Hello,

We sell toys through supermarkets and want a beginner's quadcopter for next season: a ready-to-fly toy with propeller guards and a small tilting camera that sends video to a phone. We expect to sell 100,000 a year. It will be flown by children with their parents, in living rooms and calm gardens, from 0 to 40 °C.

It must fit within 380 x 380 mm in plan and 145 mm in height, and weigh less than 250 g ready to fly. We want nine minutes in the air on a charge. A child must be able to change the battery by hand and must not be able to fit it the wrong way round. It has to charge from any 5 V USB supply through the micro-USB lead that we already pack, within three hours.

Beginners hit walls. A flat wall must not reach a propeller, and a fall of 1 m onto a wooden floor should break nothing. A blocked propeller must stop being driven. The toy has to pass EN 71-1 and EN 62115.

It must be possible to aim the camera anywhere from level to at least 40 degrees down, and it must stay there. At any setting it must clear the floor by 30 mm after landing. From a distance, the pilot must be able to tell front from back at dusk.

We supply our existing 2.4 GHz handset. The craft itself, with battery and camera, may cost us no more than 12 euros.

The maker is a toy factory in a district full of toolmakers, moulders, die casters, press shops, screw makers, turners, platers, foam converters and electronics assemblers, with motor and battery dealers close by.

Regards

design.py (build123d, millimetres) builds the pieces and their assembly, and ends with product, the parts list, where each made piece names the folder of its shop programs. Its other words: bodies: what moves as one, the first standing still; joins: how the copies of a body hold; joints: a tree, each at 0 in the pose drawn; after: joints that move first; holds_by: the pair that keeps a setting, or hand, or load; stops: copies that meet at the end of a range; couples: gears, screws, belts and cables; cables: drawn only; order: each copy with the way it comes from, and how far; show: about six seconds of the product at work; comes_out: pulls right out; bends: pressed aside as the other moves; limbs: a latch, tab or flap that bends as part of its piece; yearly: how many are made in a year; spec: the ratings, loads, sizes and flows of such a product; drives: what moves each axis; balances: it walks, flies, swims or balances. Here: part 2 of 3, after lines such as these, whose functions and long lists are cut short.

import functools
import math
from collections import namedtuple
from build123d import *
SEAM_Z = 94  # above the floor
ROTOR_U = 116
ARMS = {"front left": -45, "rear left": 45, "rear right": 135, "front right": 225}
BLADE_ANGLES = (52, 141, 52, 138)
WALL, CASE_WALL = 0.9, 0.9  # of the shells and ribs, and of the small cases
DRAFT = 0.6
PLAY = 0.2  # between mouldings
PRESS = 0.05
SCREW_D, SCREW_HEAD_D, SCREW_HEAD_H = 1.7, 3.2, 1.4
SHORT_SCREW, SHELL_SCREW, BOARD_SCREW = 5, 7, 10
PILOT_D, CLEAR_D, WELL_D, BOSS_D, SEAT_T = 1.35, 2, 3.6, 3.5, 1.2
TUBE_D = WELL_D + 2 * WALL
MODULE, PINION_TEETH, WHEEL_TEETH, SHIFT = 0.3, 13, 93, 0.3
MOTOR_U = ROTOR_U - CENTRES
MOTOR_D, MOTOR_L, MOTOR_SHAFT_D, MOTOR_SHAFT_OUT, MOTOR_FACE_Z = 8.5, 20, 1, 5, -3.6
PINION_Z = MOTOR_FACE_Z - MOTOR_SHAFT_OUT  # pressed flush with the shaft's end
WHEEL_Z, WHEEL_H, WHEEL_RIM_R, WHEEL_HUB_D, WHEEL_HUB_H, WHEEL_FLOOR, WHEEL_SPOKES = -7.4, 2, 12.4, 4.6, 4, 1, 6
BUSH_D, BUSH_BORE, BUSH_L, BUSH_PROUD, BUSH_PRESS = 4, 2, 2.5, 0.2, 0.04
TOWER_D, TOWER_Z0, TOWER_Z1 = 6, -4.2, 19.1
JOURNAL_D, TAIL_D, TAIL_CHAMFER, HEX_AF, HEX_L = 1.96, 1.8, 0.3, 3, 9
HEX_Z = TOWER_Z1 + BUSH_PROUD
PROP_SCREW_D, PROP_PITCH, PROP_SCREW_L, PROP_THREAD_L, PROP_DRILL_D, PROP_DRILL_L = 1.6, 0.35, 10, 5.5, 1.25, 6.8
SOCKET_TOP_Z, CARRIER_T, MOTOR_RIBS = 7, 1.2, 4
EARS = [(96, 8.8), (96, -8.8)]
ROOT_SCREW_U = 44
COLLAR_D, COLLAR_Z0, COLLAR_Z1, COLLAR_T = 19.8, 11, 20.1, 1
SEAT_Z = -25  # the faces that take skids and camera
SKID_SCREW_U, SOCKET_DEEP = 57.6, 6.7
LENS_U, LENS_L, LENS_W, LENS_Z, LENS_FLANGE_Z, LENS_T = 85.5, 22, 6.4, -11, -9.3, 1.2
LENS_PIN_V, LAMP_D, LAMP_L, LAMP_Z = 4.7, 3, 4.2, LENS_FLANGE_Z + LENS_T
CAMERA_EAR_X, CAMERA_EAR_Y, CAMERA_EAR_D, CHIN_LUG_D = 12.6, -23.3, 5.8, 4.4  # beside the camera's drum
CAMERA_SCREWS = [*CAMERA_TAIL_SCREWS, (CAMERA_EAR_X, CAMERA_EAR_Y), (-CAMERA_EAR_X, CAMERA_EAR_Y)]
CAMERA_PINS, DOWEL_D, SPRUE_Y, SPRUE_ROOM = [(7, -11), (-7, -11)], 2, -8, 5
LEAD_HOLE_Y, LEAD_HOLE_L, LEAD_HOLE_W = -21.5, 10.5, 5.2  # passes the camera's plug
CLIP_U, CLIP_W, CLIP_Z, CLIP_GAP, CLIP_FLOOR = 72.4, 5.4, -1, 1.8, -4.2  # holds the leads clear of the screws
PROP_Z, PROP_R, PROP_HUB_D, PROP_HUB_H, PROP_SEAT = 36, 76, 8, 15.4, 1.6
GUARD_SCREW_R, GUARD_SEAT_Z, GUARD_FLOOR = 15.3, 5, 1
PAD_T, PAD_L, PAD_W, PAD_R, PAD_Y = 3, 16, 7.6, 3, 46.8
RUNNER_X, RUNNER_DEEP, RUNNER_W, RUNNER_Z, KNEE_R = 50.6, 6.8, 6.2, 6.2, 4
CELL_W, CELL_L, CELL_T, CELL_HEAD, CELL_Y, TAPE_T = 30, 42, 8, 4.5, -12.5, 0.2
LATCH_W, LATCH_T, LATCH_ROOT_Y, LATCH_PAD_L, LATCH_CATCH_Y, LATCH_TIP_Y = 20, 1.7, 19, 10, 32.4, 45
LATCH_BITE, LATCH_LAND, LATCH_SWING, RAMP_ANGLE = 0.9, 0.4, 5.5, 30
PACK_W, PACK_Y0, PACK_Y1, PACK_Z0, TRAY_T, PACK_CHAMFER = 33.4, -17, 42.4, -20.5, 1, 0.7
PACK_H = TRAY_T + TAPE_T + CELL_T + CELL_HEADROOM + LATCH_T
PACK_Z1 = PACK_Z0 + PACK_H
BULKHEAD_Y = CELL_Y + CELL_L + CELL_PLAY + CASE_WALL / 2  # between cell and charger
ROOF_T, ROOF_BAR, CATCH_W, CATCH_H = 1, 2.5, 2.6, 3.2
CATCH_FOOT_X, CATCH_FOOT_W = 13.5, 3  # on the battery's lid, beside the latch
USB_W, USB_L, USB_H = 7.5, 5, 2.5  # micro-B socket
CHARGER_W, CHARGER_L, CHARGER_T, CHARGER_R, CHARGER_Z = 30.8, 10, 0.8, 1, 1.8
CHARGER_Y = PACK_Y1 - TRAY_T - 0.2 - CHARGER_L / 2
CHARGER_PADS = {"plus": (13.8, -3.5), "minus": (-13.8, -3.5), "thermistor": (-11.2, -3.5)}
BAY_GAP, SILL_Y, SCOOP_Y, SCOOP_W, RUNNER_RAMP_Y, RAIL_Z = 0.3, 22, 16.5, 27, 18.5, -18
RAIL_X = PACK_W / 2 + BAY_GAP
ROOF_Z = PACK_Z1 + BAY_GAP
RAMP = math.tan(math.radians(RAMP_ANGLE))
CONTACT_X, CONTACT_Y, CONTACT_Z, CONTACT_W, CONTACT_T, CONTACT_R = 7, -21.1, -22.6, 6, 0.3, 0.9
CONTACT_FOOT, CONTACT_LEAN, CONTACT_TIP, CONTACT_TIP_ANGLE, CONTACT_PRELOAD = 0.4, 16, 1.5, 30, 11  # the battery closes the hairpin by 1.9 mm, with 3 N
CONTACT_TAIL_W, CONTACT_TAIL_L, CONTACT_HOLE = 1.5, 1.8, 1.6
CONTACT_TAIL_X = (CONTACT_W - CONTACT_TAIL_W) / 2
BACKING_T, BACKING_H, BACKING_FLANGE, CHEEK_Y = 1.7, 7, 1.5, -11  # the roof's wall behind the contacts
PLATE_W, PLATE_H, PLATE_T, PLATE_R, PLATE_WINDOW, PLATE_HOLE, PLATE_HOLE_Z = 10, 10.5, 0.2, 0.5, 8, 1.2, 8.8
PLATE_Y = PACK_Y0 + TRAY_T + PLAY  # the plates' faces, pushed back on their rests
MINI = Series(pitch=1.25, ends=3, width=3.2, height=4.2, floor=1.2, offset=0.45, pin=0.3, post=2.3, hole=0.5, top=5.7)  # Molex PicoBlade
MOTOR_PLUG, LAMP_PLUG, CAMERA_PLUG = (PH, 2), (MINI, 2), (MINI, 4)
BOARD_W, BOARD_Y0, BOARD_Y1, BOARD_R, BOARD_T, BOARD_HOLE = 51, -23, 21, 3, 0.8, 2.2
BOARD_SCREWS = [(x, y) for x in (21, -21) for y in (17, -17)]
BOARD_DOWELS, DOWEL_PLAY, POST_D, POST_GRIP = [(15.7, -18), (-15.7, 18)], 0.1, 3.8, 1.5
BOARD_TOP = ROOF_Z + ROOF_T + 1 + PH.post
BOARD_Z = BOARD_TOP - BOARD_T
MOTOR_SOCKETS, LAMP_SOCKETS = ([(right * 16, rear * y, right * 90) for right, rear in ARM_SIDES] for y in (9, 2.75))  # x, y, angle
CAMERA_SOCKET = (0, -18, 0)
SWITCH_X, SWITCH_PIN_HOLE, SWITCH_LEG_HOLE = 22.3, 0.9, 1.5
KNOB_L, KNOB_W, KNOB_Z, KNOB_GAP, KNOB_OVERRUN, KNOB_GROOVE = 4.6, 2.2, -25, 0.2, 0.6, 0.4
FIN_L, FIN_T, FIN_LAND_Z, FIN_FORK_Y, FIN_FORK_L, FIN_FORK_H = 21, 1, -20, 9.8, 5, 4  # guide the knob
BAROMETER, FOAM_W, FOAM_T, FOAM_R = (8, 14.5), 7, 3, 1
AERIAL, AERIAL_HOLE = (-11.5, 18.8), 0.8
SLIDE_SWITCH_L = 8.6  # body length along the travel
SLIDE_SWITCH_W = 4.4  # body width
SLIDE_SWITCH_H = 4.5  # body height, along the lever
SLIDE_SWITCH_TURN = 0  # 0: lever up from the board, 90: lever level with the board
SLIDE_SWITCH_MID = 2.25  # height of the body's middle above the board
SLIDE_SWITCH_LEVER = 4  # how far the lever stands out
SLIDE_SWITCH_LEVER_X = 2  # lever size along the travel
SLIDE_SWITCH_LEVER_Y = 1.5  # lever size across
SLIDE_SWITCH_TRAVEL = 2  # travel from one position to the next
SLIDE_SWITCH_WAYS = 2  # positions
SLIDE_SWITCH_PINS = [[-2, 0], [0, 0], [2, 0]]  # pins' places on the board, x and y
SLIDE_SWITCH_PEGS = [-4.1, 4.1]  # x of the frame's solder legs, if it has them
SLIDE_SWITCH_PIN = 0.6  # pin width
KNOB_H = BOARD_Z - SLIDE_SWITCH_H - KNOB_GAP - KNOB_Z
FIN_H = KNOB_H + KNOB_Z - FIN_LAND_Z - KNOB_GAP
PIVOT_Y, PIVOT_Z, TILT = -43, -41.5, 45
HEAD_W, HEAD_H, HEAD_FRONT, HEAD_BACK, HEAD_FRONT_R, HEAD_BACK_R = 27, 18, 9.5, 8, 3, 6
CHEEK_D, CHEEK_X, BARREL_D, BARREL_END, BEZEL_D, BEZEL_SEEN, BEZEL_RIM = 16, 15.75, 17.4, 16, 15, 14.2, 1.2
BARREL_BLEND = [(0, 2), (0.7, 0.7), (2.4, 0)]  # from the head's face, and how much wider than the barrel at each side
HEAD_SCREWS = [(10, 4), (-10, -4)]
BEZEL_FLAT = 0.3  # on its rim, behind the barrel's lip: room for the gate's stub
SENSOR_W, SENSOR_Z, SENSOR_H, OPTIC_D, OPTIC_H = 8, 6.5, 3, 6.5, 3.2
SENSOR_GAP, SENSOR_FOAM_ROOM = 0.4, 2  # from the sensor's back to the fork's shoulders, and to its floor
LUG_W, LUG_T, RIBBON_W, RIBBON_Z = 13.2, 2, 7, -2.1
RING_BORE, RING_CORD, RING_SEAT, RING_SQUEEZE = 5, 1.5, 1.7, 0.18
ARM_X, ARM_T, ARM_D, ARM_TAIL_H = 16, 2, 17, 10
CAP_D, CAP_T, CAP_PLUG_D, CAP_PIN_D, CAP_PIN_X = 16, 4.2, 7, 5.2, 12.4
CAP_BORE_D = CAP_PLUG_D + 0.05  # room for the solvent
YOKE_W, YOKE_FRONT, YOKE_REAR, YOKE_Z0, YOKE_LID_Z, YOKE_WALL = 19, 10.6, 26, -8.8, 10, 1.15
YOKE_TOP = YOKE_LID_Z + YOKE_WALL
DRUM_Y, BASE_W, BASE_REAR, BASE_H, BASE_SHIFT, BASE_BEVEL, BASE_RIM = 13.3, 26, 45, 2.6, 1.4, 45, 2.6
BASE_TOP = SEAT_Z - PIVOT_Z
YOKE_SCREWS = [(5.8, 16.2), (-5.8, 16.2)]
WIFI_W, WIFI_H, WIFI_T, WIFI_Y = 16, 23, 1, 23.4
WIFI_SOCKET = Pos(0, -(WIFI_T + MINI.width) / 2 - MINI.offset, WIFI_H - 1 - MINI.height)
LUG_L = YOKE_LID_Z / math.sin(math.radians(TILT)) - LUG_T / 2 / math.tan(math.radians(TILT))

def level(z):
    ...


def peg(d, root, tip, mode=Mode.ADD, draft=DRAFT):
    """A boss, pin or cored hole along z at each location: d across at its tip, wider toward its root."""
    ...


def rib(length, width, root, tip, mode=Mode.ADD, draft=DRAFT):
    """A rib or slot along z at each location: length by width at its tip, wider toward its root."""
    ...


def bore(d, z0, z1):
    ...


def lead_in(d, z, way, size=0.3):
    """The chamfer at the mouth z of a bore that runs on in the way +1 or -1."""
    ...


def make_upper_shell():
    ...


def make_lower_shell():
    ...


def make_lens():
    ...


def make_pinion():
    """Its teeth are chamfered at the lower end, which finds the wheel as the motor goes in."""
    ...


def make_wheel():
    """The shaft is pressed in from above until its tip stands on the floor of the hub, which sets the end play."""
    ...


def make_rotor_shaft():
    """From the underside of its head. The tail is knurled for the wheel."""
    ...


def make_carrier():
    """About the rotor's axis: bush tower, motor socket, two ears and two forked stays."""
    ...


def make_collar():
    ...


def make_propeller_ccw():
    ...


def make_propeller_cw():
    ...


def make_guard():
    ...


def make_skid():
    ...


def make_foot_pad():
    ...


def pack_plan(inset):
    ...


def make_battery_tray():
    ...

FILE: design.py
def make_battery_lid():
    """From its underside. The latch is a tongue on a thickened root; about 5 N on its tail free it."""
    under, barb, inside = CASE_WALL - LATCH_T, CASE_WALL + BAY_GAP + LATCH_BITE, PACK_W / 2 - TRAY_T
    with BuildPart() as lid:
        extrude(pack_plan(0), CASE_WALL)
        chamfer(lid.edges().group_by(Axis.Z)[-1], CASE_WALL / 2)
        with Locations(*[(side * (inside - 0.6), PACK_Y0 + 8) for side in (1, -1)]):  # locate it in the tray
            rib(WALL, 5, 0, under)
        with Locations(*[(side * (inside - 0.7), CHARGER_Y + 1.5) for side in (1, -1)]):  # these also keep the charger on its ledges
            rib(WALL, 3, 0, CHARGER_Z + CHARGER_T + CASE_WALL - PACK_H + 0.05)
        with Locations((0, LATCH_ROOT_Y - LATCH_PAD_L / 2)):
            rib(2 * inside - 0.3, LATCH_PAD_L, 0, under, draft=0)
        with Locations(*[(side * (LATCH_W / 2 + 0.6), (LATCH_ROOT_Y + LATCH_TIP_Y) / 2) for side in (1, -1)]):
            rib(1.2, LATCH_TIP_Y - LATCH_ROOT_Y, 0, CASE_WALL, Mode.SUBTRACT, 0)
        with BuildSketch(Plane.YZ):
            crest = LATCH_CATCH_Y - LATCH_LAND
            tail = [(LATCH_TIP_Y, under), (LATCH_TIP_Y, barb), (LATCH_TIP_Y - 1.2, barb), (LATCH_TIP_Y - 2.4, CASE_WALL)]
            hook = [(LATCH_CATCH_Y, CASE_WALL), (LATCH_CATCH_Y, barb), (crest, barb), (crest - (barb - CASE_WALL) / RAMP, CASE_WALL)]
            Polygon((LATCH_ROOT_Y, under), *tail, *hook, (LATCH_ROOT_Y, CASE_WALL), align=None)
        extrude(amount=LATCH_W / 2, both=True)
    return lid.part


def make_charger_board():
    with BuildPart() as board:
        with BuildSketch():
            RectangleRounded(CHARGER_W, CHARGER_L, CHARGER_R)
        extrude(amount=CHARGER_T)
    return board.part


def make_contact_plate():
    with BuildPart() as plate:
        with BuildSketch():
            RectangleRounded(PLATE_W, PLATE_H, PLATE_R, align=(Align.CENTER, Align.MIN))
            with Locations((0, PLATE_HOLE_Z)):
                Circle(PLATE_HOLE / 2, mode=Mode.SUBTRACT)
        extrude(amount=PLATE_T)
    return plate.part


CONTACT_BACK = BOARD_Z - CONTACT_Z - CONTACT_R - CONTACT_T
CONTACT_REACH = PLATE_Y - CONTACT_Y + CONTACT_T / 2
CONTACT_LEG = (CONTACT_REACH - 2 * (CONTACT_R + CONTACT_T) - CONTACT_FOOT) / math.sin(math.radians(CONTACT_LEAN))


def make_spring_contact():
    """A hairpin, as it lies in the strip: two tails on -y, its nose toward +z. Its back lies on the roof's wall, so that the solder carries only the current."""
    middle_r = CONTACT_R + CONTACT_T / 2
    with BuildPart() as contact:
        with BuildSketch(Plane.YZ):
            with BuildLine():
                back = Line((0, CONTACT_T / 2), (CONTACT_BACK, CONTACT_T / 2))
                heel = JernArc(back @ 1, back % 1, middle_r, 90)
                foot = PolarLine(heel @ 1, CONTACT_FOOT, 90)
                knee = JernArc(foot @ 1, foot % 1, middle_r, 90 - CONTACT_LEAN)
                leg = PolarLine(knee @ 1, CONTACT_LEG, 180 - CONTACT_LEAN)
                nose = JernArc(leg @ 1, leg % 1, middle_r, CONTACT_LEAN + CONTACT_TIP_ANGLE)
                PolarLine(nose @ 1, CONTACT_TIP, 180 + CONTACT_TIP_ANGLE)
            trace(line_width=CONTACT_T)
        extrude(amount=CONTACT_W / 2, both=True)
        with Locations((CONTACT_TAIL_X, 0), (-CONTACT_TAIL_X, 0)):
            Box(CONTACT_TAIL_W, CONTACT_TAIL_L, CONTACT_T, align=(Align.CENTER, Align.MAX, Align.MIN))
    return contact.part


def catch_ramp():
    """Under the catch. It leads the battery in, and throws out one that has not clicked."""
    start, rear = LATCH_CATCH_Y + PLAY + LATCH_LAND, LATCH_CATCH_Y + PLAY + CATCH_W
    with BuildPart() as ramp:
        with BuildSketch(Plane.YZ):
            Polygon((start, 0), (rear, 0), (rear, RAMP * (rear - start)), align=None)
        extrude(amount=RAIL_X + CASE_WALL + 0.1, both=True)
    return ramp.part


def make_bay_roof():
    """From its underside: it closes the battery bay, carries the board, backs the contacts and catches the latch."""
    backing, catch, height = CONTACT_Y - CONTACT_T / 2, LATCH_CATCH_Y + PLAY, BOARD_Z - ROOF_Z
    front, rear, half = backing - BACKING_T - BACKING_FLANGE, catch + CATCH_W, RAIL_X + CASE_WALL + 0.1
    with BuildPart() as roof:
        with BuildSketch():
            with Locations((0, (front + rear) / 2)):
                Rectangle(2 * half, rear - front)
            with Locations((0, (backing + catch) / 2)):
                RectangleRounded(2 * (RAIL_X - ROOF_BAR), catch - backing, 2, mode=Mode.SUBTRACT)
            with Locations((0, BOARD_SCREWS[0][1])):
                Rectangle(2 * RAIL_X, ROOF_BAR)
            for x, y in BOARD_SCREWS:
                with Locations((x - math.copysign(1, x), y)):
                    SlotCenterToCenter(2, POST_D + 2 * WALL + 0.4)
        extrude(amount=ROOF_T)
        with Locations((0, rear - CATCH_W / 2)):  # the catch takes a pull of 30 N
            rib(2 * half - 0.1, CATCH_W - 0.1, ROOF_T, CATCH_H)
        add(catch_ramp(), mode=Mode.SUBTRACT)
        with BuildSketch(Plane.YZ.offset(CATCH_FOOT_X), Plane.YZ.offset(-CATCH_FOOT_X)):  # two feet ride on the lid, so that the barb cannot drag the springy catch down with it
            heel, root = catch + LATCH_LAND, ROOF_T / 2
            Polygon((catch, -BAY_GAP), (heel, -BAY_GAP), (heel + BAY_GAP + root, root), (catch, root), align=None)
        extrude(amount=CATCH_FOOT_W / 2, both=True)
        with Locations((0, backing - BACKING_T / 2)):
            rib(2 * RAIL_X + 1, BACKING_T - 0.1, 0, -BACKING_H)
        with Locations(*[(side * (RAIL_X + CASE_WALL / 2), (backing - BACKING_T + CHEEK_Y) / 2) for side in (1, -1)]):  # brace that wall, and centre the battery's nose
            rib(WALL, CHEEK_Y - backing + BACKING_T + 0.6, 0, 0.5 - BACKING_H)
        with Locations(*BOARD_SCREWS[::3]):  # two collars find the shell's posts
            peg(POST_D + 2 * WALL + PLAY, 0, -POST_GRIP)
            peg(POST_D + DOWEL_PLAY, -POST_GRIP, 0, Mode.SUBTRACT, 1)
            lead_in(POST_D + PLAY, -POST_GRIP, 1)
        with Locations(*BOARD_SCREWS):
            peg(BOSS_D + 0.4, ROOF_T, height)
            peg(CLEAR_D, height, 0, Mode.SUBTRACT)
        with Locations(*BOARD_DOWELS):
            peg(DOWEL_D, ROOF_T, height + BOARD_T + 0.3)
            peg(DOWEL_D - 1, height + BOARD_T + 0.3, height + BOARD_T + 1.2, draft=29)
    return roof.part


# ---------------------------------------------------------------- main board


def socket_place(x, y, angle):
    return Location((x, y, 0), (0, 0, angle))


def socket_pins(series, ways):
    return [(series.pitch * (k - (ways - 1) / 2), 0) for k in range(ways)]


def make_main_board():
    with BuildPart() as board:
        with BuildSketch():
            with Locations((0, (BOARD_Y0 + BOARD_Y1) / 2)):
                RectangleRounded(BOARD_W, BOARD_Y1 - BOARD_Y0, BOARD_R)
            holes = [(BOARD_HOLE, BOARD_SCREWS), (DOWEL_D + DOWEL_PLAY, BOARD_DOWELS), (AERIAL_HOLE, [AERIAL])]
            holes += [(CONTACT_HOLE, [(side * CONTACT_X + tail * CONTACT_TAIL_X, CONTACT_Y) for side in (1, -1) for tail in (1, -1)])]
            holes += [(SWITCH_PIN_HOLE, [(SWITCH_X, y) for y, _ in SLIDE_SWITCH_PINS]), (SWITCH_LEG_HOLE, [(SWITCH_X, y) for y in SLIDE_SWITCH_PEGS])]
            for (series, ways), sockets in ((MOTOR_PLUG, MOTOR_SOCKETS), (LAMP_PLUG, LAMP_SOCKETS), (CAMERA_PLUG, [CAMERA_SOCKET])):
                holes += [(series.hole, [socket_place(*socket) * Pos(*pin) for socket in sockets for pin in socket_pins(series, ways)])]
            for d, places in holes:
                with Locations(*places):
                    Circle(d / 2, mode=Mode.SUBTRACT)
        extrude(amount=BOARD_T)
    return board.part


def make_barometer_foam():
    """Self-adhesive and open-celled. A second one lies behind the image sensor, and keeps it and the bezel against the barrel's lip."""
    with BuildPart() as foam:
        with BuildSketch():
            RectangleRounded(FOAM_W, FOAM_W, FOAM_R)
        extrude(amount=FOAM_T)
    return foam.part


def make_switch_knob():
    """Pushed onto the lever before the board goes in. Its fin slides between the shell and the switch's frame, so that it cannot cock."""
    along, across = SLIDE_SWITCH_LEVER_X - PRESS, SLIDE_SWITCH_LEVER_Y - PRESS
    with BuildPart() as knob:
        rib(KNOB_L, KNOB_W, 0, KNOB_H)
        chamfer(knob.edges().group_by(Axis.Z)[-1].filter_by(Axis.X), 0.4)
        with Locations((KNOB_L / 5, 0), (-KNOB_L / 5, 0)):  # three ribs for the fingertip
            rib(0.3, KNOB_W + 1, KNOB_H, KNOB_H - KNOB_GROOVE, Mode.SUBTRACT, 40)
        rib(FIN_L, FIN_T, 0, FIN_H)
        rib(along + 2 * CASE_WALL + 1.4, across + 2 * CASE_WALL, 0, SLIDE_SWITCH_LEVER + CASE_WALL)
        rib(along, across, 0, SLIDE_SWITCH_LEVER - KNOB_GAP, Mode.SUBTRACT, 0)
        rib(along, across, 0, 0.3, Mode.SUBTRACT, 45)
    return knob.part


# ---------------------------------------------------------------- camera


def head_half(way, inset):
    """The front (1) or back (-1) of the head, with the lens axis on z and the pivot on x."""
    deep, r = (HEAD_FRONT, HEAD_FRONT_R) if way > 0 else (HEAD_BACK, HEAD_BACK_R)
    with BuildPart() as half:
        rib(HEAD_W - 0.2 - 2 * inset, HEAD_H - 0.2 - 2 * inset, 0, way * (deep - inset))
        far = half.faces().sort_by(Axis.Z)[-1 if way > 0 else 0]
        fillet(far.edges().sort_by(SortBy.LENGTH)[-2:], r - inset)
        if not inset:
            with BuildPart():
                Cylinder(CHEEK_D / 2, 2 * CHEEK_X + 2, rotation=(0, 90, 0))
                rib(2 * CHEEK_X - 0.2, CHEEK_D + 2, 0, way * (CHEEK_D / 2 + 1), Mode.INTERSECT)
    return half.part


def pivot_seats():
    """The bores for the caps' pins, and the seats that squeeze the friction rings onto them."""
    pin_r, ring_r, floor = (CAP_PIN_D + PLAY) / 2, CAP_PIN_D / 2 + RING_CORD * (1 - RING_SQUEEZE), CHEEK_X - RING_SEAT
    with BuildPart() as seats:
        with BuildSketch():
            Polygon((CAP_PIN_X - 0.4, 0), (CHEEK_X + 0.3, 0), (CHEEK_X + 0.3, ring_r + 0.6), (CHEEK_X - 0.3, ring_r), (floor + 0.05, ring_r), (floor - 0.05, pin_r), (CAP_PIN_X - 0.4, pin_r), align=None)
        revolve(axis=Axis.X)
        mirror(about=Plane.YZ)
    return seats.part


def head_pegs():
    return [(x, -y) for x, y in HEAD_SCREWS]


def barrel_root():
    """The barrel flows into the head at both sides."""

    def section(z, wider):
        r = BARREL_D / 2 + (BARREL_END - z) * math.tan(math.radians(DRAFT))
        return level(z) * (Ellipse(r + wider, r) if wider else Circle(r))

    with BuildPart(mode=Mode.PRIVATE) as root:
        with BuildSketch(mode=Mode.PRIVATE):
            sections = [section(HEAD_FRONT + z, wider) for z, wider in [(-HEAD_FRONT_R - 1, BARREL_BLEND[0][1]), *BARREL_BLEND]]
        loft(sections[:2])
        loft(sections[1:])
    return root.part


def make_head_front():
    with BuildPart() as front:
        add([head_half(1, 0), barrel_root()])
        peg(BARREL_D, HEAD_FRONT + BARREL_BLEND[-1][0], BARREL_END)
        fillet(front.edges().group_by(Axis.Z)[-1], 0.5)
        with BuildPart(mode=Mode.SUBTRACT):
            add(head_half(1, CASE_WALL))
            peg(BEZEL_D + PLAY, HEAD_FRONT - HEAD_FRONT_R - 1, BARREL_END - CASE_WALL)
            with Locations(*HEAD_SCREWS, *head_pegs()):
                peg(BOSS_D, HEAD_FRONT, 0, Mode.SUBTRACT)
        bore(BEZEL_SEEN, HEAD_FRONT, BARREL_END)
        with Locations(*HEAD_SCREWS, *head_pegs()):
            peg(PILOT_D - 0.1, 0, SHELL_SCREW, Mode.SUBTRACT)
        add(pivot_seats(), mode=Mode.SUBTRACT)
    return front.part


def head_back_openings():
    with BuildPart() as openings:
        with Locations(*HEAD_SCREWS):
            peg(WELL_D, -HEAD_BACK - 1, -SEAT_T)
            peg(CLEAR_D, -SEAT_T, 0, draft=0)
        with Locations((0, RIBBON_Z)):
            rib(RIBBON_W, 1.2, -HEAD_BACK - 1, -HEAD_BACK + 2)
    return openings.part


def make_head_back():
    with BuildPart() as back:
        add(head_half(-1, 0))
        rib(LUG_W, LUG_T, -HEAD_BACK + 0.5, -LUG_L)  # ends the tilt both ways
        with BuildPart(mode=Mode.SUBTRACT):
            add(head_half(-1, CASE_WALL))
            with Locations(*HEAD_SCREWS):
                peg(TUBE_D, -HEAD_BACK, 0, Mode.SUBTRACT)
            with Locations(*head_pegs()):
                peg(BOSS_D - 1, -HEAD_BACK, 0, Mode.SUBTRACT)
        with Locations(*head_pegs()):
            peg(PILOT_D - 0.15, 0, 1.5, draft=0)
        with Locations((0, 1.5)):  # the fork that holds the sensor: its floor presses on a foam pad, and its shoulders take a push on the lens
            rib(SENSOR_W + 2.2, 1.2, -HEAD_BACK + 0.5, SENSOR_Z + 1.8)
            rib(SENSOR_W + PLAY, 2, SENSOR_Z + 2, SENSOR_Z - SENSOR_GAP, Mode.SUBTRACT)
            rib(FOAM_W + PLAY, 2, SENSOR_Z, SENSOR_Z - SENSOR_FOAM_ROOM, Mode.SUBTRACT)
        add([*head_back_openings().solids(), *pivot_seats().solids()], mode=Mode.SUBTRACT)
    return back.part


def make_lens_bezel():
    """The black stepped dish in the barrel; its sleeve centres the sensor's lens."""
    front, foot, sleeve = BARREL_END - CASE_WALL, SENSOR_Z + SENSOR_H, OPTIC_D / 2 + PLAY / 2
    with BuildPart() as bezel:
        with BuildSketch(Plane.XZ):
            face = [(BEZEL_D / 2, front), (6.3, front), (5.2, front - 0.7), (4.4, front - 0.7), (4.2, front - BEZEL_RIM), (2.3, front - BEZEL_RIM)]
            rear = [(2.3, front - 2.2), (sleeve, front - 2.2), (sleeve + 0.05, foot), (sleeve + 1, foot), (sleeve + 1.1, front - 1.9), (BEZEL_D / 2, front - BEZEL_RIM)]
            Polygon(*face, *rear, align=None)
        revolve(axis=Axis.Z)
        split(bisect_by=Plane.YZ.offset(BEZEL_D / 2 - BEZEL_FLAT), keep=Keep.BOTTOM)
    return bezel.part


def drum_plan(width, rear, inset=0):
    """Round in front about the dummy yaw motor, square behind."""
    with BuildSketch() as plan:
        with BuildLine():
            r = width / 2 - inset
            Polyline((r, DRUM_Y), (r, rear - inset), (-r, rear - inset), (-r, DRUM_Y))
            ThreePointArc((-r, DRUM_Y), (0, DRUM_Y - r), (r, DRUM_Y))
        make_face()
        fillet(plan.vertices().group_by(Axis.Y)[-1], width / 10 + 0.5 - inset)
    return plan.sketch


def yoke_room():
    with BuildPart() as room:
        with BuildSketch(level(YOKE_TOP)):
            with Locations((0, (YOKE_FRONT + YOKE_REAR) / 2)):
                RectangleRounded(YOKE_W - 2 * YOKE_WALL, YOKE_REAR - YOKE_FRONT - 2 * YOKE_WALL, 1.3)
        extrude(amount=YOKE_Z0 + YOKE_WALL - YOKE_TOP, taper=DRAFT)
        with Locations((0, YOKE_FRONT + YOKE_WALL / 2)):
            rib(LUG_W + 1, YOKE_WALL + 0.8, YOKE_TOP, -LUG_T / 2)  # window for the lug
            rib(RIBBON_W + 0.6, YOKE_WALL + 0.8, YOKE_TOP, RIBBON_Z - 1.4)
        with Locations(*[(math.copysign(YOKE_W / 2 - 1.5, x), y) for x, y in YOKE_SCREWS]):  # tie the bosses to the walls
            rib(2.4, BOSS_D - 0.8, YOKE_Z0, YOKE_TOP, Mode.SUBTRACT)
        with Locations(*YOKE_SCREWS):
            peg(BOSS_D, YOKE_Z0, YOKE_TOP, Mode.SUBTRACT)
            peg(PILOT_D - 0.1, YOKE_TOP, YOKE_TOP - SHELL_SCREW - 1, draft=0.5)
        with Locations(*[(side * (YOKE_W / 2 - 1.4), WIFI_Y - WIFI_T / 2 - 0.8) for side in (1, -1)]):  # guides of the Wi-Fi board
            rib(2.2, YOKE_WALL, YOKE_Z0, YOKE_TOP - 2, Mode.SUBTRACT)
    return room.part


def make_yoke():
    with BuildPart() as fork:  # the arms and their cross beam
        for way in (1, -1):
            with Locations(*[(side * (ARM_X + ARM_T / 2), (YOKE_REAR - 1 - ARM_D / 2 - 1) / 2) for side in (1, -1)]):
                rib(ARM_T - 0.2, YOKE_REAR - 1 + ARM_D / 2 + 1, 0, way * (ARM_D / 2 + 1))
            with Locations((0, YOKE_REAR - 1 - ARM_T / 2)):
                rib(2 * ARM_X + ARM_T, ARM_T - 0.2, 0, way * (ARM_D / 2 + 1))
        with BuildSketch(Plane.YZ):
            Circle(ARM_D / 2)
            Polygon((0, -ARM_D / 2 + 1), (YOKE_REAR, -ARM_TAIL_H / 2), (YOKE_REAR, ARM_TAIL_H / 2), (0, ARM_D / 2 - 1), align=None)
        extrude(amount=ARM_X + ARM_T + 1, both=True, mode=Mode.INTERSECT)
    with BuildPart() as yoke:
        with BuildSketch(level(YOKE_TOP)):
            with Locations((0, (YOKE_FRONT + YOKE_REAR) / 2)):
                RectangleRounded(YOKE_W - 0.02, YOKE_REAR - YOKE_FRONT - 0.02, 2.4)
        extrude(amount=YOKE_Z0 - YOKE_TOP, taper=DRAFT)
        extrude(level(YOKE_LID_Z) * drum_plan(YOKE_W, YOKE_REAR), YOKE_WALL)
        add(fork.part)
        add(yoke_room(), mode=Mode.SUBTRACT)
        with Locations(Plane.YZ, Plane.YZ.reverse()):
            bore(CAP_BORE_D, ARM_X - 1, ARM_X + ARM_T + 1)
    return yoke.part


def base_plan(inset):
    return Pos(0, BASE_SHIFT) * drum_plan(BASE_W, BASE_REAR - BASE_SHIFT, inset)


def base_openings():
    with BuildPart() as openings:
        with Locations(*YOKE_SCREWS):
            peg(WELL_D, BASE_TOP, YOKE_TOP + SEAT_T)
            peg(CLEAR_D, YOKE_TOP + SEAT_T, YOKE_TOP, draft=0)
        with Locations(*[(x, y - PIVOT_Y) for x, y in CAMERA_SCREWS]):
            peg(CLEAR_D, BASE_TOP, BASE_TOP - SEAT_T, draft=0)
        with Locations((0, SPRUE_Y - PIVOT_Y)):  # clears the stub of the shell's sprue
            peg(SPRUE_ROOM, BASE_TOP, BASE_TOP - CASE_WALL)
        with Locations((0, LEAD_HOLE_Y - PIVOT_Y)):
            rib(LEAD_HOLE_L, LEAD_HOLE_W, BASE_TOP, BASE_TOP - CASE_WALL)
    return openings.part


def make_camera_base():
    """A bevelled dish on two dowels and four screws. The front pair stands beside the drum, so that the flat tail carries no moment."""
    under, foot, screws = BASE_TOP - CASE_WALL, YOKE_TOP, [(x, y - PIVOT_Y) for x, y in CAMERA_SCREWS]
    with BuildPart() as base:
        extrude(level(under) * base_plan(0), CASE_WALL)
        extrude(level(under) * base_plan(0), CASE_WALL - BASE_H, taper=BASE_BEVEL)
        extrude(level(under) * drum_plan(YOKE_W, YOKE_REAR), foot - under, taper=DRAFT)
        extrude(level(foot) * drum_plan(YOKE_W, YOKE_REAR, CASE_WALL + 0.05), under - foot, taper=DRAFT, mode=Mode.SUBTRACT)
        with Locations((0, (YOKE_REAR + 0.3 + BASE_REAR - BASE_RIM + 0.3) / 2)):  # hollow under the tail
            rib(BASE_W - 2 * BASE_RIM, BASE_REAR - BASE_RIM - YOKE_REAR, BASE_TOP - BASE_H, under, Mode.SUBTRACT, 3)
        with Locations(*YOKE_SCREWS):
            peg(TUBE_D + 0.2, under, foot)
        with Locations(*screws[:2]):
            peg(BOSS_D + 0.6, under, BASE_TOP - SEAT_T)
        with Locations(*screws[2:]):
            peg(CAMERA_EAR_D, BASE_TOP, BASE_TOP - SEAT_T, draft=0)
            peg(WELL_D, BASE_TOP - BASE_H, BASE_TOP - SEAT_T, Mode.SUBTRACT)
        with Locations(*[(x, y - PIVOT_Y) for x, y in CAMERA_PINS]):
            peg(DOWEL_D, BASE_TOP, BASE_TOP + WALL + 0.6, draft=0)
        chamfer(base.edges().group_by(Axis.Z)[-1], 0.4)
        add(base_openings(), mode=Mode.SUBTRACT)
    return base.part


def make_pivot_cap():
    """From its bearing face, outward: a dummy tilt motor, whose plug is solvent-glued into the yoke and whose pin carries the head."""
    pin_end = CAP_PIN_X - ARM_X - ARM_T
    with BuildPart() as cap:
        peg(CAP_D, 0, CAP_T)
        chamfer(cap.edges().group_by(Axis.Z)[-1], 1.1)
        peg(CAP_D - 2 * CASE_WALL - 0.6, 0, CAP_T - CASE_WALL - 0.2, Mode.SUBTRACT)
        peg(CAP_PLUG_D + 0.6, CAP_T - CASE_WALL, 0)
        peg(CAP_PLUG_D, 0, -ARM_T, draft=0)
        chamfer(cap.edges().group_by(Axis.Z)[0], 0.3)
        peg(CAP_PIN_D, -ARM_T, pin_end, draft=0)
        chamfer(cap.edges().group_by(Axis.Z)[0], 0.3)
        peg(CAP_PIN_D - 2 * CASE_WALL - 0.3, pin_end, CAP_T - CASE_WALL - 0.2, Mode.SUBTRACT, 0.5)
    return cap.part


# ---------------------------------------------------------------- bought parts


def pan_screw(d, length, point):
    with BuildPart() as screw:
        peg(SCREW_HEAD_D, 0, SCREW_HEAD_H if point else 1.3, draft=0)
        fillet(screw.edges().group_by(Axis.Z)[-1], 0.6)
        peg(d, 0, point - length, draft=0)
        if point:
            with Locations((0, 0, point / 2 - length)):
                Cone(0.15, d / 2, point)
        with PolarLocations(0, 2, angular_range=180):
            rib(1.8, 0.4, 1.5, 0.6, Mode.SUBTRACT, 0)
    return screw.part


def make_tapping_screw(length):
    return pan_screw(SCREW_D, length, 0.8 * SCREW_D)


def make_propeller_screw():
    return pan_screw(PROP_SCREW_D, PROP_SCREW_L, 0)


def make_motor_can():
    with BuildPart() as can:
        peg(MOTOR_D, -MOTOR_L, 0, draft=0)
        fillet(can.edges().group_by(Axis.Z)[-1], 0.4)
        peg(3, 0, 0.5, draft=0)  # nose of the front bearing
        bore(MOTOR_D - 1, -MOTOR_L, 0.4 - MOTOR_L)
        bore(MOTOR_SHAFT_D + 0.06, 2 - MOTOR_L, 0.5)
    return can.part


def make_motor_shaft():
    with BuildPart() as shaft:
        peg(MOTOR_SHAFT_D, 2.1 - MOTOR_L, MOTOR_SHAFT_OUT, draft=0)
        chamfer(shaft.edges().group_by(Axis.Z)[-1], 0.1)
    return shaft.part

def make_bush():
    with BuildPart() as bush:
        peg(BUSH_D, 0, BUSH_L, draft=0)
        chamfer(bush.edges().filter_by(GeomType.CIRCLE), 0.15)
        bore(BUSH_BORE, 0, BUSH_L)
    return bush.part


def make_lamp():
    with BuildPart() as lamp:
        peg(LAMP_D, 1, 5.16, draft=0)
        fillet(lamp.edges().group_by(Axis.Z)[-1], 1.45)
        peg(3.8, 0, 1, draft=0)
        with Locations((1.25, 0), (-1.25, 0)):
            rib(0.5, 0.5, 0, -4, draft=0)
    return lamp.part


def make_cell():
    """From its head end, where the protection board lies under tape."""
    with BuildPart() as cell:
        with Locations((0, CELL_HEAD)):
            Box(CELL_W, CELL_L - CELL_HEAD, CELL_T, align=(Align.CENTER, Align.MIN, Align.MIN))
        fillet(cell.edges().filter_by(Axis.Y), 0.3 * CELL_T)
        with Locations((0, 0, CELL_T / 2)):
            Box(CELL_W - 1.5, CELL_HEAD, 3.6, align=(Align.CENTER, Align.MIN, Align.CENTER))
    return cell.part


def make_cell_tape():
    with BuildPart() as tape:
        Box(CELL_W - 10, CELL_L - 16, TAPE_T, align=(Align.CENTER, Align.CENTER, Align.MIN))
    return tape.part


def socket_housing(series, ways):
    length = series.ends + series.pitch * (ways - 1)
    with BuildPart() as housing:
        with Locations((0, series.offset)):
            rib(length, series.width, 0, series.height, draft=0)
            rib(length - 1, series.width - 1, series.height, series.floor, Mode.SUBTRACT, 0)
        with Locations((0, series.offset - math.copysign(series.width / 2, series.offset))):  # keyway
            rib(length / 2, 2, series.height, series.floor, Mode.SUBTRACT, 0)
    return housing.part


def board_socket(series, ways):
    with BuildPart() as socket:
        add(socket_housing(series, ways))
        with Locations(*socket_pins(series, ways)):
            rib(series.pin, series.pin, 0, -series.post, draft=0)
    return socket.part


def lead_plug(series, ways):
    length, neck = series.ends + series.pitch * (ways - 1), series.height + 0.2
    with BuildPart() as plug:
        with Locations((0, series.offset)):
            rib(length - 1 + PRESS, series.width - 1 + PRESS, series.floor, neck, draft=0)
            rib(length - 0.2, series.width, neck, series.top, draft=0)
        with Locations((0, series.offset - math.copysign(series.width / 2 - 0.3, series.offset))):  # key
            rib(length / 2 - 0.2, 0.6, series.floor, neck, draft=0)
        with Locations(*socket_pins(series, ways)):
            bore(series.pitch * 0.55, series.top - 0.6, series.top)
    return plug.part


def make_socket():
    return board_socket(*MOTOR_PLUG)


def make_plug():
    return lead_plug(*MOTOR_PLUG)


def make_lamp_socket():
    return board_socket(*LAMP_PLUG)


def make_lamp_plug():
    return lead_plug(*LAMP_PLUG)


def make_camera_socket():
    return board_socket(*CAMERA_PLUG)


def make_camera_plug():
    return lead_plug(*CAMERA_PLUG)


def make_slide_switch_body():
    run = SLIDE_SWITCH_TRAVEL * (SLIDE_SWITCH_WAYS - 1)
    with BuildPart() as body:
        with Locations(Location((0, 0, SLIDE_SWITCH_MID), (SLIDE_SWITCH_TURN, 0, 0))):
            Box(SLIDE_SWITCH_L - 0.4, SLIDE_SWITCH_W - 0.4, SLIDE_SWITCH_H)  # base
            with Locations((0, 0, 0.4)):
                Box(SLIDE_SWITCH_L, SLIDE_SWITCH_W, SLIDE_SWITCH_H - 0.8)  # steel frame folded round it
            with Locations((0, 0, SLIDE_SWITCH_H / 2)):
                Box(SLIDE_SWITCH_LEVER_X + run + 0.2, SLIDE_SWITCH_LEVER_Y + 0.2, 2, mode=Mode.SUBTRACT)
        with Locations(*[(x, y, -1.2) for x, y in SLIDE_SWITCH_PINS]):
            Box(SLIDE_SWITCH_PIN, 0.4, 4)
        for x in SLIDE_SWITCH_PEGS:
            with Locations((x, 0, -1)):
                Box(0.3, 1.1, 4)
    return body.part


def make_slide_switch_lever():
    with BuildPart() as lever:
        with Locations(Location((-SLIDE_SWITCH_TRAVEL * (SLIDE_SWITCH_WAYS - 1) / 2, 0, SLIDE_SWITCH_MID), (SLIDE_SWITCH_TURN, 0, 0))):
            with Locations((0, 0, SLIDE_SWITCH_H / 2 - 0.95)):
                Box(SLIDE_SWITCH_LEVER_X, SLIDE_SWITCH_LEVER_Y, SLIDE_SWITCH_LEVER + 0.95, align=(Align.CENTER, Align.CENTER, Align.MIN))
    return lever.part


def make_friction_ring():
    with BuildPart() as ring:
        Torus((RING_BORE + RING_CORD) / 2, RING_CORD / 2)
    return ring.part


def make_sensor():
    with BuildPart() as sensor:
        rib(SENSOR_W, SENSOR_W, 0, SENSOR_H, draft=0)
        peg(OPTIC_D, SENSOR_H, SENSOR_H + OPTIC_H, draft=0)
        with Locations((0, 0, SENSOR_H + OPTIC_H - 1.6)):
            Sphere(2.4)
    return sensor.part


def make_wifi_board():
    with BuildPart() as board:
        Box(WIFI_W, WIFI_T, WIFI_H, align=(Align.CENTER, Align.CENTER, Align.MIN))
        for z, w, t, h in ((11, 10, 1.6, 9), (4, 8, 1.2, 3)):  # shield can, ribbon socket
            with Locations((0, -WIFI_T / 2, z)):
                Box(w, t, h, align=(Align.CENTER, Align.MAX, Align.CENTER))
        with Locations(WIFI_SOCKET):
            add(socket_housing(*CAMERA_PLUG))
    return board.part


def make_charging_socket():
    """Its mouth faces +y."""
    with BuildPart() as socket:
        Box(USB_W, USB_L, USB_H, align=(Align.CENTER, Align.CENTER, Align.MIN))
        with BuildSketch(Plane.XZ.offset(-USB_L / 2)):
            Polygon((-2.7, 0.3), (2.7, 0.3), (3.45, 1.05), (3.45, 2.15), (-3.45, 2.15), (-3.45, 1.05), align=None)
            with Locations((0, 1.55)):
                Rectangle(5, 0.6, mode=Mode.SUBTRACT)
        extrude(amount=3.5, mode=Mode.SUBTRACT)
    return socket.part


# ---------------------------------------------------------------- assembly

BODY = Pos(0, 0, SEAM_Z)
FLIP = Rot(180, 0, 0)
ON_ARM = [BODY * Rot(0, 0, angle) for angle in ARMS.values()]
ON_POD = [arm * Pos(ROTOR_U, 0) for arm in ON_ARM]
ON_ROTOR = [pod * Rot(0, 0, blade - angle) for pod, blade, angle in zip(ON_POD, BLADE_ANGLES, ARMS.values())]
ON_MOTOR = [arm * Pos(MOTOR_U, 0) for arm in ON_ARM]
ON_BOARD = BODY * Pos(0, 0, BOARD_TOP)
ON_SOCKET, ON_LAMP_SOCKET = ([ON_BOARD * socket_place(*socket) for socket in sockets] for sockets in (MOTOR_SOCKETS, LAMP_SOCKETS))
ON_CAMERA_SOCKET = ON_BOARD * socket_place(*CAMERA_SOCKET)
SWITCH = BODY * Pos(SWITCH_X, 0, BOARD_Z) * Rot(0, 0, 90) * FLIP
CAMERA = BODY * Pos(0, PIVOT_Y, PIVOT_Z)
HEAD = CAMERA * Rot(90, 0, 0)
WIFI = CAMERA * Pos(0, WIFI_Y, YOKE_Z0 + YOKE_WALL)
SIDES = [CAMERA * Rot(0, 90, 0), CAMERA * Rot(0, -90, 0)]
CHARGER = BODY * Pos(0, CHARGER_Y, PACK_Z0 + CHARGER_Z)
CELL_Z = PACK_Z0 + TRAY_T + TAPE_T

if __name__ == "__main__":
    carrier, bush, shaft, wheel, pinion = make_carrier(), make_bush(), make_rotor_shaft(), make_wheel(), make_pinion()
    can, motor_shaft, collar, guard, skid, pad = make_motor_can(), make_motor_shaft(), make_collar(), make_guard(), make_skid(), make_foot_pad()
    ccw, cw, lens, lamp, socket, plug = make_propeller_ccw(), make_propeller_cw(), make_lens(), make_lamp(), make_socket(), make_plug()
    contact, plate, cap, ring, prop_screw = make_spring_contact(), make_contact_plate(), make_pivot_cap(), make_friction_ring(), make_propeller_screw()
    lamp_socket, lamp_plug, camera_plug, foam = make_lamp_socket(), make_lamp_plug(), make_camera_plug(), make_barometer_foam()
    short_screw, screw, long_screw = (make_tapping_screw(length) for length in (SHORT_SCREW, SHELL_SCREW, BOARD_SCREW))
    assembly = Compound(children=[
        BODY * make_lower_shell(),  # Lower shell-1
        BODY * make_upper_shell(),  # Upper shell-1
        *[pod * carrier for pod in ON_POD],  # Drive carrier
        *[pod * Pos(0, 0, z) * bush for pod in ON_POD for z in (TOWER_Z0 - BUSH_PROUD, HEX_Z - BUSH_L)],  # Bush
        *[motor * Pos(0, 0, MOTOR_FACE_Z) * FLIP * can for motor in ON_MOTOR[0::2]],  # Motor can CCW
        *[motor * Pos(0, 0, MOTOR_FACE_Z) * FLIP * can for motor in ON_MOTOR[1::2]],  # Motor can CW
        *[motor * Pos(0, 0, MOTOR_FACE_Z) * FLIP * motor_shaft for motor in ON_MOTOR[0::2]],  # Motor shaft CCW
        *[motor * Pos(0, 0, MOTOR_FACE_Z) * FLIP * motor_shaft for motor in ON_MOTOR[1::2]],  # Motor shaft CW
        *[motor * Pos(0, 0, PINION_Z) * pinion for motor in ON_MOTOR],  # Pinion
        *[pod * Pos(0, 0, WHEEL_Z) * wheel for pod in ON_POD],  # Gear wheel
        *[rotor * Pos(0, 0, HEX_Z) * shaft for rotor in ON_ROTOR],  # Rotor shaft
        *[pod * Pos(0, 0, COLLAR_Z0) * collar for pod in ON_POD],  # Collar
        *[rotor * Pos(0, 0, PROP_Z) * ccw for rotor in ON_ROTOR[0::2]],  # Propeller CCW
        *[rotor * Pos(0, 0, PROP_Z) * cw for rotor in ON_ROTOR[1::2]],  # Propeller CW
        *[rotor * Pos(0, 0, PROP_Z - PROP_SEAT) * prop_screw for rotor in ON_ROTOR],  # Propeller screw
        *[pod * guard for pod in ON_POD],  # Guard
        *[Rot(0, 0, angle) * skid for angle in (0, 180)],  # Skid
        *[Rot(0, 0, angle) * Pos(RUNNER_X + RUNNER_DEEP / 2, y) * pad for angle in (0, 180) for y in (PAD_Y, -PAD_Y)],  # Foot pad
        *[arm * Pos(LENS_U, 0, LENS_Z) * lens for arm in (ON_ARM[0], ON_ARM[3])],  # Front lens
        *[arm * Pos(LENS_U, 0, LENS_Z) * lens for arm in ON_ARM[1:3]],  # Rear lens
        *[arm * Pos(LENS_U, 0, LAMP_Z + 1) * Rot(0, 0, 90) * FLIP * lamp for arm in ON_ARM],  # LED
        BODY * Pos(0, 0, ROOF_Z) * make_bay_roof(),  # Bay roof-1
        BODY * Pos(0, 0, BOARD_Z) * make_main_board(),  # Main board-1
        BODY * Pos(*BAROMETER, BOARD_TOP) * foam,  # Barometer foam-1
        *[place * socket for place in ON_SOCKET],  # Socket
        *[place * plug for place in ON_SOCKET],  # Plug
        *[place * lamp_socket for place in ON_LAMP_SOCKET],  # Lamp socket
        *[place * lamp_plug for place in ON_LAMP_SOCKET],  # Lamp plug
        ON_CAMERA_SOCKET * make_camera_socket(),  # Camera socket-1
        SWITCH * make_slide_switch_body(),  # Switch body-1
        SWITCH * make_slide_switch_lever(),  # Switch lever-1
        SWITCH * Pos(-SLIDE_SWITCH_TRAVEL / 2, 0, SLIDE_SWITCH_H + KNOB_GAP) * make_switch_knob(),  # Switch knob-1
        *[BODY * Pos(x, CONTACT_Y - CONTACT_T / 2, BOARD_Z) * Rot(-90, 0, 0) * contact for x in (CONTACT_X, -CONTACT_X)],  # Spring contact
        BODY * Pos(0, 0, PACK_Z0) * make_battery_tray(),  # Battery tray-1
        BODY * Pos(0, 0, PACK_Z1 - CASE_WALL) * make_battery_lid(),  # Battery lid-1
        BODY * Pos(0, CELL_Y + (CELL_L + CELL_HEAD) / 2, CELL_Z - TAPE_T) * make_cell_tape(),  # Cell tape-1
        BODY * Pos(0, CELL_Y, CELL_Z) * make_cell(),  # Cell-1
        *[BODY * Pos(x, PLATE_Y + PLATE_T, PACK_Z0 + TRAY_T) * Rot(90, 0, 0) * plate for x in (CONTACT_X, -CONTACT_X)],  # Contact plate
        CHARGER * make_charger_board(),  # Charger board-1
        CHARGER * Pos(0, (CHARGER_L - USB_L) / 2, CHARGER_T) * make_charging_socket(),  # Charging socket-1
        CAMERA * make_camera_base(),  # Camera base-1
        CAMERA * make_yoke(),  # Camera yoke-1
        WIFI * make_wifi_board(),  # WiFi board-1
        *[place * camera_plug for place in (WIFI * WIFI_SOCKET, ON_CAMERA_SOCKET)],  # Camera plug
        HEAD * make_head_front(),  # Head front-1
        HEAD * make_head_back(),  # Head back-1
        HEAD * make_lens_bezel(),  # Lens bezel-1
        HEAD * Pos(0, 0, SENSOR_Z) * make_sensor(),  # Image sensor-1
        HEAD * Pos(0, (SENSOR_W - FOAM_W) / 2, SENSOR_Z - FOAM_T) * foam,  # Sensor foam-1
        *[side * Pos(0, 0, ARM_X + ARM_T) * cap for side in SIDES],  # Pivot cap
        *[side * Pos(0, 0, (ARM_X + CHEEK_X - RING_SEAT) / 2) * ring for side in SIDES],  # Friction ring
        *[arm * Pos(u, v, -CARRIER_T - SEAT_T) * FLIP * screw for arm in ON_ARM for u, v in EARS],  # Pod screw
        *[arm * Pos(ROOT_SCREW_U, 0, -SEAT_T) * FLIP * screw for arm in ON_ARM],  # Arm screw
        *[arm * Pos(SKID_SCREW_U, 0, SEAT_Z) * FLIP * screw for arm in ON_ARM],  # Skid screw
        *[pod * Pos(GUARD_SCREW_R, 0, GUARD_SEAT_Z + GUARD_FLOOR) * short_screw for pod in ON_POD],  # Guard screw
        *[BODY * Pos(x, y, BOARD_TOP) * long_screw for x, y in BOARD_SCREWS],  # Board screw
        *[BODY * Pos(x, y, SEAT_Z - SEAT_T) * FLIP * short_screw for x, y in CAMERA_SCREWS],  # Camera screw
        *[CAMERA * Pos(x, y, YOKE_TOP + SEAT_T) * screw for x, y in YOKE_SCREWS],  # Yoke screw
        *[HEAD * Pos(x, y, -SEAT_T) * FLIP * screw for x, y in HEAD_SCREWS],  # Head screw
    ])


# ---------------------------------------------------------------- product

UP, DOWN = [0, 0, 1], [0, 0, -1]
FOUR = range(1, 5)
# A motor's hand is seen on its shaft, from below, and a propeller's from above: the spur stage between them makes the two names agree.
PROPELLERS, CANS, MOTOR_SHAFTS = ([f"{name} {hand}-{k}" for k in (1, 2) for hand in ("CCW", "CW")] for name in ("Propeller", "Motor can", "Motor shaft"))
MOTOR_LEADS = {"CCW": ("white", "black"), "CW": ("red", "blue")}  # plus and minus, on ways 1 and 2
LENSES = ["Front lens-1", "Rear lens-1", "Rear lens-2", "Front lens-2"]
RATIO = WHEEL_TEETH / PINION_TEETH
# A motor gives 1.05 mN m at 1.55 A, and 1.4 at 2 A and 34,600 rpm; the spur stage passes nine tenths of it.
# By calculation a propeller lifts 46 g at 4,050 rpm for 6.4 mN m, which is the hover. With the supply's losses, full throttle gives 1.4 times
# the weight on a fresh cell and 1.2 times on a half-full one; the controller lands the craft when the cell is down to 3.65 V at rest.
MOTOR_RATED, MOTOR_PEAK, MOTOR_RPM, EFFICIENCY = 0.00105, 0.0014, 34600, 0.9
SWITCH_NAME = "slide switch SPDT, 8.6 x 4.4, 2 mm travel, lever 4"


def copies(name, count):
    return [f"{name}-{k + 1}" for k in range(count)]


def spot(place, *point):
    return [round(c, 3) for c in (place * Pos(*point)).position]


def along(place, point, heading, body="frame"):
    """A point of a cable's way, and its heading there."""
    return [body, spot(place, *point), spot(Rot(*place.orientation), *Vector(heading).normalized())]


def put(names, way=UP, travel=30):
    return {"put": [names] if isinstance(names, str) else names, "from": way, "travel": travel}


def arm_leads(k):
    """The motor pair and the lamp pair of one arm, through its clip and past its screw, each to its own plug."""
    arm, inward = ON_ARM[k], (-1, 0, 0)
    colours = (*MOTOR_LEADS["CW" if k % 2 else "CCW"], "red", "black")
    ways = [socket * Pos(*pin, plug[0].top - 0.4) for socket, plug in ((ON_SOCKET[k], MOTOR_PLUG), (ON_LAMP_SOCKET[k], LAMP_PLUG)) for pin in socket_pins(*plug)]
    leads = []
    for n, (way, colour) in enumerate(zip(ways, colours)):
        u, v, z = (arm.inverse() * way).position
        side, top = 1 - 2 * (n % 2), MOTOR_FACE_Z + MOTOR_L - 0.3
        if n < 2:
            d, high, clipped = 0.8, 5.5, CLIP_FLOOR + 1.4
            start = [((MOTOR_U - 0.8, side, top), UP), ((MOTOR_U - 3.4, side, top + 2.6), inward), ((MOTOR_U - 6, side, top), DOWN), ((MOTOR_U - 6, side, high + 3.5), DOWN), ((MOTOR_U - 9.5, side, high), inward), ((LENS_U + 1, side, high), inward)]
        else:
            d, high, clipped = 0.6, 2, CLIP_FLOOR + 0.5
            start = [((LENS_U, side * 1.25, LAMP_Z + 5), UP), ((LENS_U - 3, side * 1.25, LAMP_Z + 8), inward)]
        clip = [((CLIP_U + end, side * (d / 2 + 0.03), clipped), inward) for end in (1, -1)]
        run = [*clip, ((ROOT_SCREW_U + 4, v, high), inward), ((u + 10, v, z + 4), inward), ((u + 4, v, z + 4), inward), ((u, v, z), DOWN)]
        leads.append({"d": d, "finish": f"{colour} pvc", "through": [along(arm, *step) for step in start + run]})
    return leads


def cell_lead(side, colour):
    z = PACK_Z0 + TRAY_T + PLATE_HOLE_Z
    steps = [((side * 0.9, CELL_Y - 0.7, z - 3.2), (side, 0, 1.6)), ((side * 3.8, CELL_Y - 0.9, z - 0.6), (side, -0.15, 0.45)), ((side * CONTACT_X, PLATE_Y + PLATE_T + 0.7, z), (side, -0.7, 0))]
    return {"d": 1.4, "finish": f"{colour} silicone", "through": [along(BODY, *step, "battery") for step in steps]}


def charging_lead(pad, lane, colour):
    """From the charger, over the bulkhead and along the wall, clear of the pouch's flat face, to its protection board."""
    (x, y), over, ahead = CHARGER_PADS[pad], CELL_Z + CELL_T + 1.2, (0, -1, 0)
    start = [((x, CHARGER_Y + y, PACK_Z0 + CHARGER_Z + CHARGER_T), UP), ((lane, CHARGER_Y + y + 0.8, over - 2.4), UP)]
    steps = [*start, ((lane, BULKHEAD_Y + 0.6, over), ahead), ((lane, CELL_Y + CELL_HEAD + 2, over), ahead), ((lane - math.copysign(1.4, lane), CELL_Y + 2, over - 3.4), DOWN)]
    return {"d": 0.7, "finish": f"{colour} pvc", "through": [along(BODY, *step, "battery") for step in steps]}


def camera_lead():
    """Its loop round the board lets the camera down far enough to be unplugged from outside."""
    x, y, _ = CAMERA_SOCKET
    top = BOARD_TOP + MINI.top
    start = (BODY.inverse() * WIFI * WIFI_SOCKET * Pos(0, 0, MINI.top)).position
    steps = [(start, UP), ((0, start.Y, SEAT_Z + 1), UP), ((0, y - 7.5, -16), (0, -0.7, 1)), ((x, y - 11, -4), UP), ((x, y - 11, top), UP), ((x, y - 5.5, top + 5.5), (0, 1, 0)), ((x, y, top), DOWN)]
    return {"d": 1.5, "finish": "grey pvc", "through": [along(BODY, *step) for step in steps]}


def camera_ribbon():
    """40 mm of it lie outside the head, so that it is plugged in while the Wi-Fi board is still above the yoke; the spare length then stands in a loop."""
    back, socket_z, loop_z = (0, 1, 0), YOKE_Z0 + YOKE_WALL + 4, YOKE_LID_Z - 2
    on_head = [along(CAMERA, point, back, "camera head") for point in ((0, -SENSOR_Z, 0.5 - SENSOR_W / 2), (0, HEAD_BACK - 2, RIBBON_Z), (0, HEAD_BACK + 0.3, RIBBON_Z))]
    loop = [((0, YOKE_FRONT + 2.5, RIBBON_Z), back), ((0, YOKE_FRONT + 4.5, 0), UP), ((0, YOKE_FRONT + 4.5, loop_z), UP), ((0, YOKE_FRONT + 6.5, loop_z + 2), back), ((0, YOKE_FRONT + 8.5, loop_z), DOWN)]
    down = [((0, YOKE_FRONT + 8.5, socket_z + 2), DOWN), ((0, WIFI_Y - 1.7, socket_z), back)]
    return {"d": 0.2, "finish": "amber pvc", "through": on_head + [along(CAMERA, *step) for step in loop + down]}


def aerial():
    """A quarter wave at 2.4 GHz."""
    x, y = AERIAL
    steps = [((x, y, BOARD_TOP), UP), ((x, y, BOARD_TOP + 14), UP), ((x, y - 5, BOARD_TOP + 19), (0, -1, 0)), ((x, y - 14, BOARD_TOP + 19), (0, -1, 0))]
    return {"d": 0.6, "finish": "white pvc", "through": [along(BODY, *step) for step in steps]}


def drive_steps(k):
    """The wheel is pressed on before the motor goes in, so that it is free to turn when the pinion meets it."""
    motor = [{"put": [CANS[k - 1], MOTOR_SHAFTS[k - 1]]}, put(f"Pinion-{k}", DOWN, 8)]
    drive = [{"put": [f"Drive carrier-{k}"]}, put(f"Bush-{2 * k - 1}", DOWN, 8), put(f"Bush-{2 * k}", UP, 8), put(f"Rotor shaft-{k}", UP, 35), put(f"Gear wheel-{k}", DOWN, 8), put(f"@motor {k}")]
    lamp = [{"put": [LENSES[k - 1]]}, put(f"LED-{k}", UP, 10)]
    return [{"group": f"motor {k}", "steps": motor}, {"group": f"drive {k}", "steps": drive}, {"group": f"lamp {k}", "steps": lamp}]


def made(folder, material, finish, **more):
    return {"folder": folder, "material": material, "finish": finish, **more}


def bought(name, material, finish, grams, **more):
    return {"bought": name, "material": material, "finish": finish, "grams": grams, **more}


def motor(hand):
    return f"coreless motor 8.5 x 20, shaft 1, 3.7 V, 46000 rpm, {hand}, {' and '.join(MOTOR_LEADS[hand])} leads"


def tapping(length):
    return {"bought": f"TAPPING {SCREW_D}x{length}", "finish": "nickel"}


WHITE, GREY = "white plastic", "#8f8d8a plastic"
SOCKETS = [*copies("Socket", 4), *copies("Lamp socket", 4), "Camera socket-1"]
PLUGS = [*copies("Plug", 4), *copies("Lamp plug", 4), "Camera plug-2"]

product = {
    "name": "Toy quadcopter with camera",
    "yearly": 100000,
    "balances": True,
    "pieces": {
        "Lower shell": made("lower_shell", "ABS", WHITE),
        "Upper shell": made("upper_shell", "ABS", WHITE),
        "Drive carrier": made("drive_carrier", "PP-GF30", WHITE),  # takes up no water, so that it keeps the gears' centres and its grip on the motor
        "Pinion": made("pinion", "PA6", WHITE),
        "Gear wheel": made("gear_wheel", "acetal (POM)", WHITE),
        "Rotor shaft": made("rotor_shaft", "cold-heading steel C10C", "nickel", threads=[{"male": False, "d": PROP_SCREW_D, "pitch": PROP_PITCH, "from": [0, 0, HEX_L], "to": [0, 0, HEX_L - PROP_THREAD_L]}]),
        "Collar": made("collar", "ABS", "chrome"),
        "Propeller CCW": made("propeller_ccw", "PP", WHITE),
        "Propeller CW": made("propeller_cw", "PP", WHITE),
        "Guard": made("guard", "PP", WHITE),
        "Skid": made("skid", "ABS", WHITE),
        "Foot pad": made("foot_pad", "foam", "black foam"),
        "Front lens": made("lens", "PC", "#d98a80 plastic"),
        "Rear lens": made("lens", "PC", "#a8d8b0 plastic"),
        "Bay roof": made("bay_roof", "ABS", WHITE),
        "Main board": made("main_board", "FR4", "red plastic"),
        "Barometer foam": made("barometer_foam", "foam", "black foam"),
        "Switch knob": made("switch_knob", "ABS", WHITE),
        "Spring contact": made("spring_contact", "phosphor bronze", "gold", flexible=True),
        "Battery tray": made("battery_tray", "ABS", WHITE),
        "Battery lid": made("battery_lid", "ABS", WHITE),
        "Contact plate": made("contact_plate", "brass C260", "gold"),
        "Charger board": made("charger_board", "FR4", "green plastic"),
        "Camera base": made("camera_base", "ABS", GREY),
        "Camera yoke": made("camera_yoke", "ABS", GREY),
        "Head front": made("head_front", "ABS", GREY),
        "Head back": made("head_back", "ABS", GREY),
        "Lens bezel": made("lens_bezel", "ABS", "#2a2a2c plastic"),
        "Sensor foam": made("barometer_foam", "foam", "black foam"),
        "Pivot cap": made("pivot_cap", "ABS", GREY),
        **{f"Motor can {hand}": bought(motor(hand), "steel, nickel plated", "nickel", 5.47) for hand in MOTOR_LEADS},
        **{f"Motor shaft {hand}": bought(motor(hand), "stainless steel", "steel", 0.18) for hand in MOTOR_LEADS},
        "Bush": bought("sintered bronze bush 2 x 4 x 2.5, oiled", "sintered bronze", "bronze", 0.16),
        "LED": {"bought": "LED 3"},
        "Socket": bought("JST PH socket B2B-PH-K, 2 ways, 2 A", "PA66", WHITE, 0.11),
        "Plug": bought("JST PH plug PHR-2 with crimp contacts, 2 A", "PA66", WHITE, 0.1),
        "Lamp socket": bought("Molex PicoBlade socket 53047-0210, 2 ways, 1 A", "PA66", WHITE, 0.05),
        "Lamp plug": bought("Molex PicoBlade plug 51021-0200 with crimp contacts, 1 A", "PA66", WHITE, 0.04),
        "Camera socket": bought("Molex PicoBlade socket 53047-0410, 4 ways, 1 A", "PA66", WHITE, 0.09),
        "Switch body": bought(SWITCH_NAME, "zinc steel", "zinc steel", 0.37),
        "Switch lever": bought(SWITCH_NAME, "pom", "black plastic", 0.04),
        "Cell": bought("high-rate lithium polymer pouch cell 803040, 3.7 V, 800 mAh, 20 C, with 12 A protection board and 10k thermistor", "foil pouch, lithium polymer", "silver foil", 19.3),
        "Charging socket": bought("micro-USB B socket, surface mounted, 1.8 A", "stainless steel, LCP", "steel", 0.25),
        "Camera plug": bought("Molex PicoBlade plug 51021-0400 with crimp contacts, 1 A", "PA66", WHITE, 0.06),
        "Cell tape": bought("double-sided foam tape 0.2", "foam", "white foam", 0.03),
        "WiFi board": bought("Wi-Fi video module 16 x 23, 3.7 V 1 W, printed aerial", "FR4", "black paint", 1.4),
        "Image sensor": bought("camera module 0.3 megapixel, 8 x 8, with lens and 55 mm ribbon", "plastic, glass", "black plastic", 0.4),
        "Friction ring": {"bought": f"ORING {RING_BORE}x{RING_CORD}"},
        "Propeller screw": bought(f"pan head screw M{PROP_SCREW_D} x {PROP_SCREW_L}, ISO 7045, with nylon locking patch", "steel", "nickel", 0.23, threads=[{"male": True, "d": PROP_SCREW_D, "pitch": PROP_PITCH, "from": [0, 0, 0], "to": [0, 0, -PROP_SCREW_L]}]),
        **{name: tapping(SHELL_SCREW) for name in ("Pod screw", "Arm screw", "Skid screw", "Yoke screw", "Head screw")},
        **{name: tapping(SHORT_SCREW) for name in ("Guard screw", "Camera screw")},
        "Board screw": tapping(BOARD_SCREW),
    },
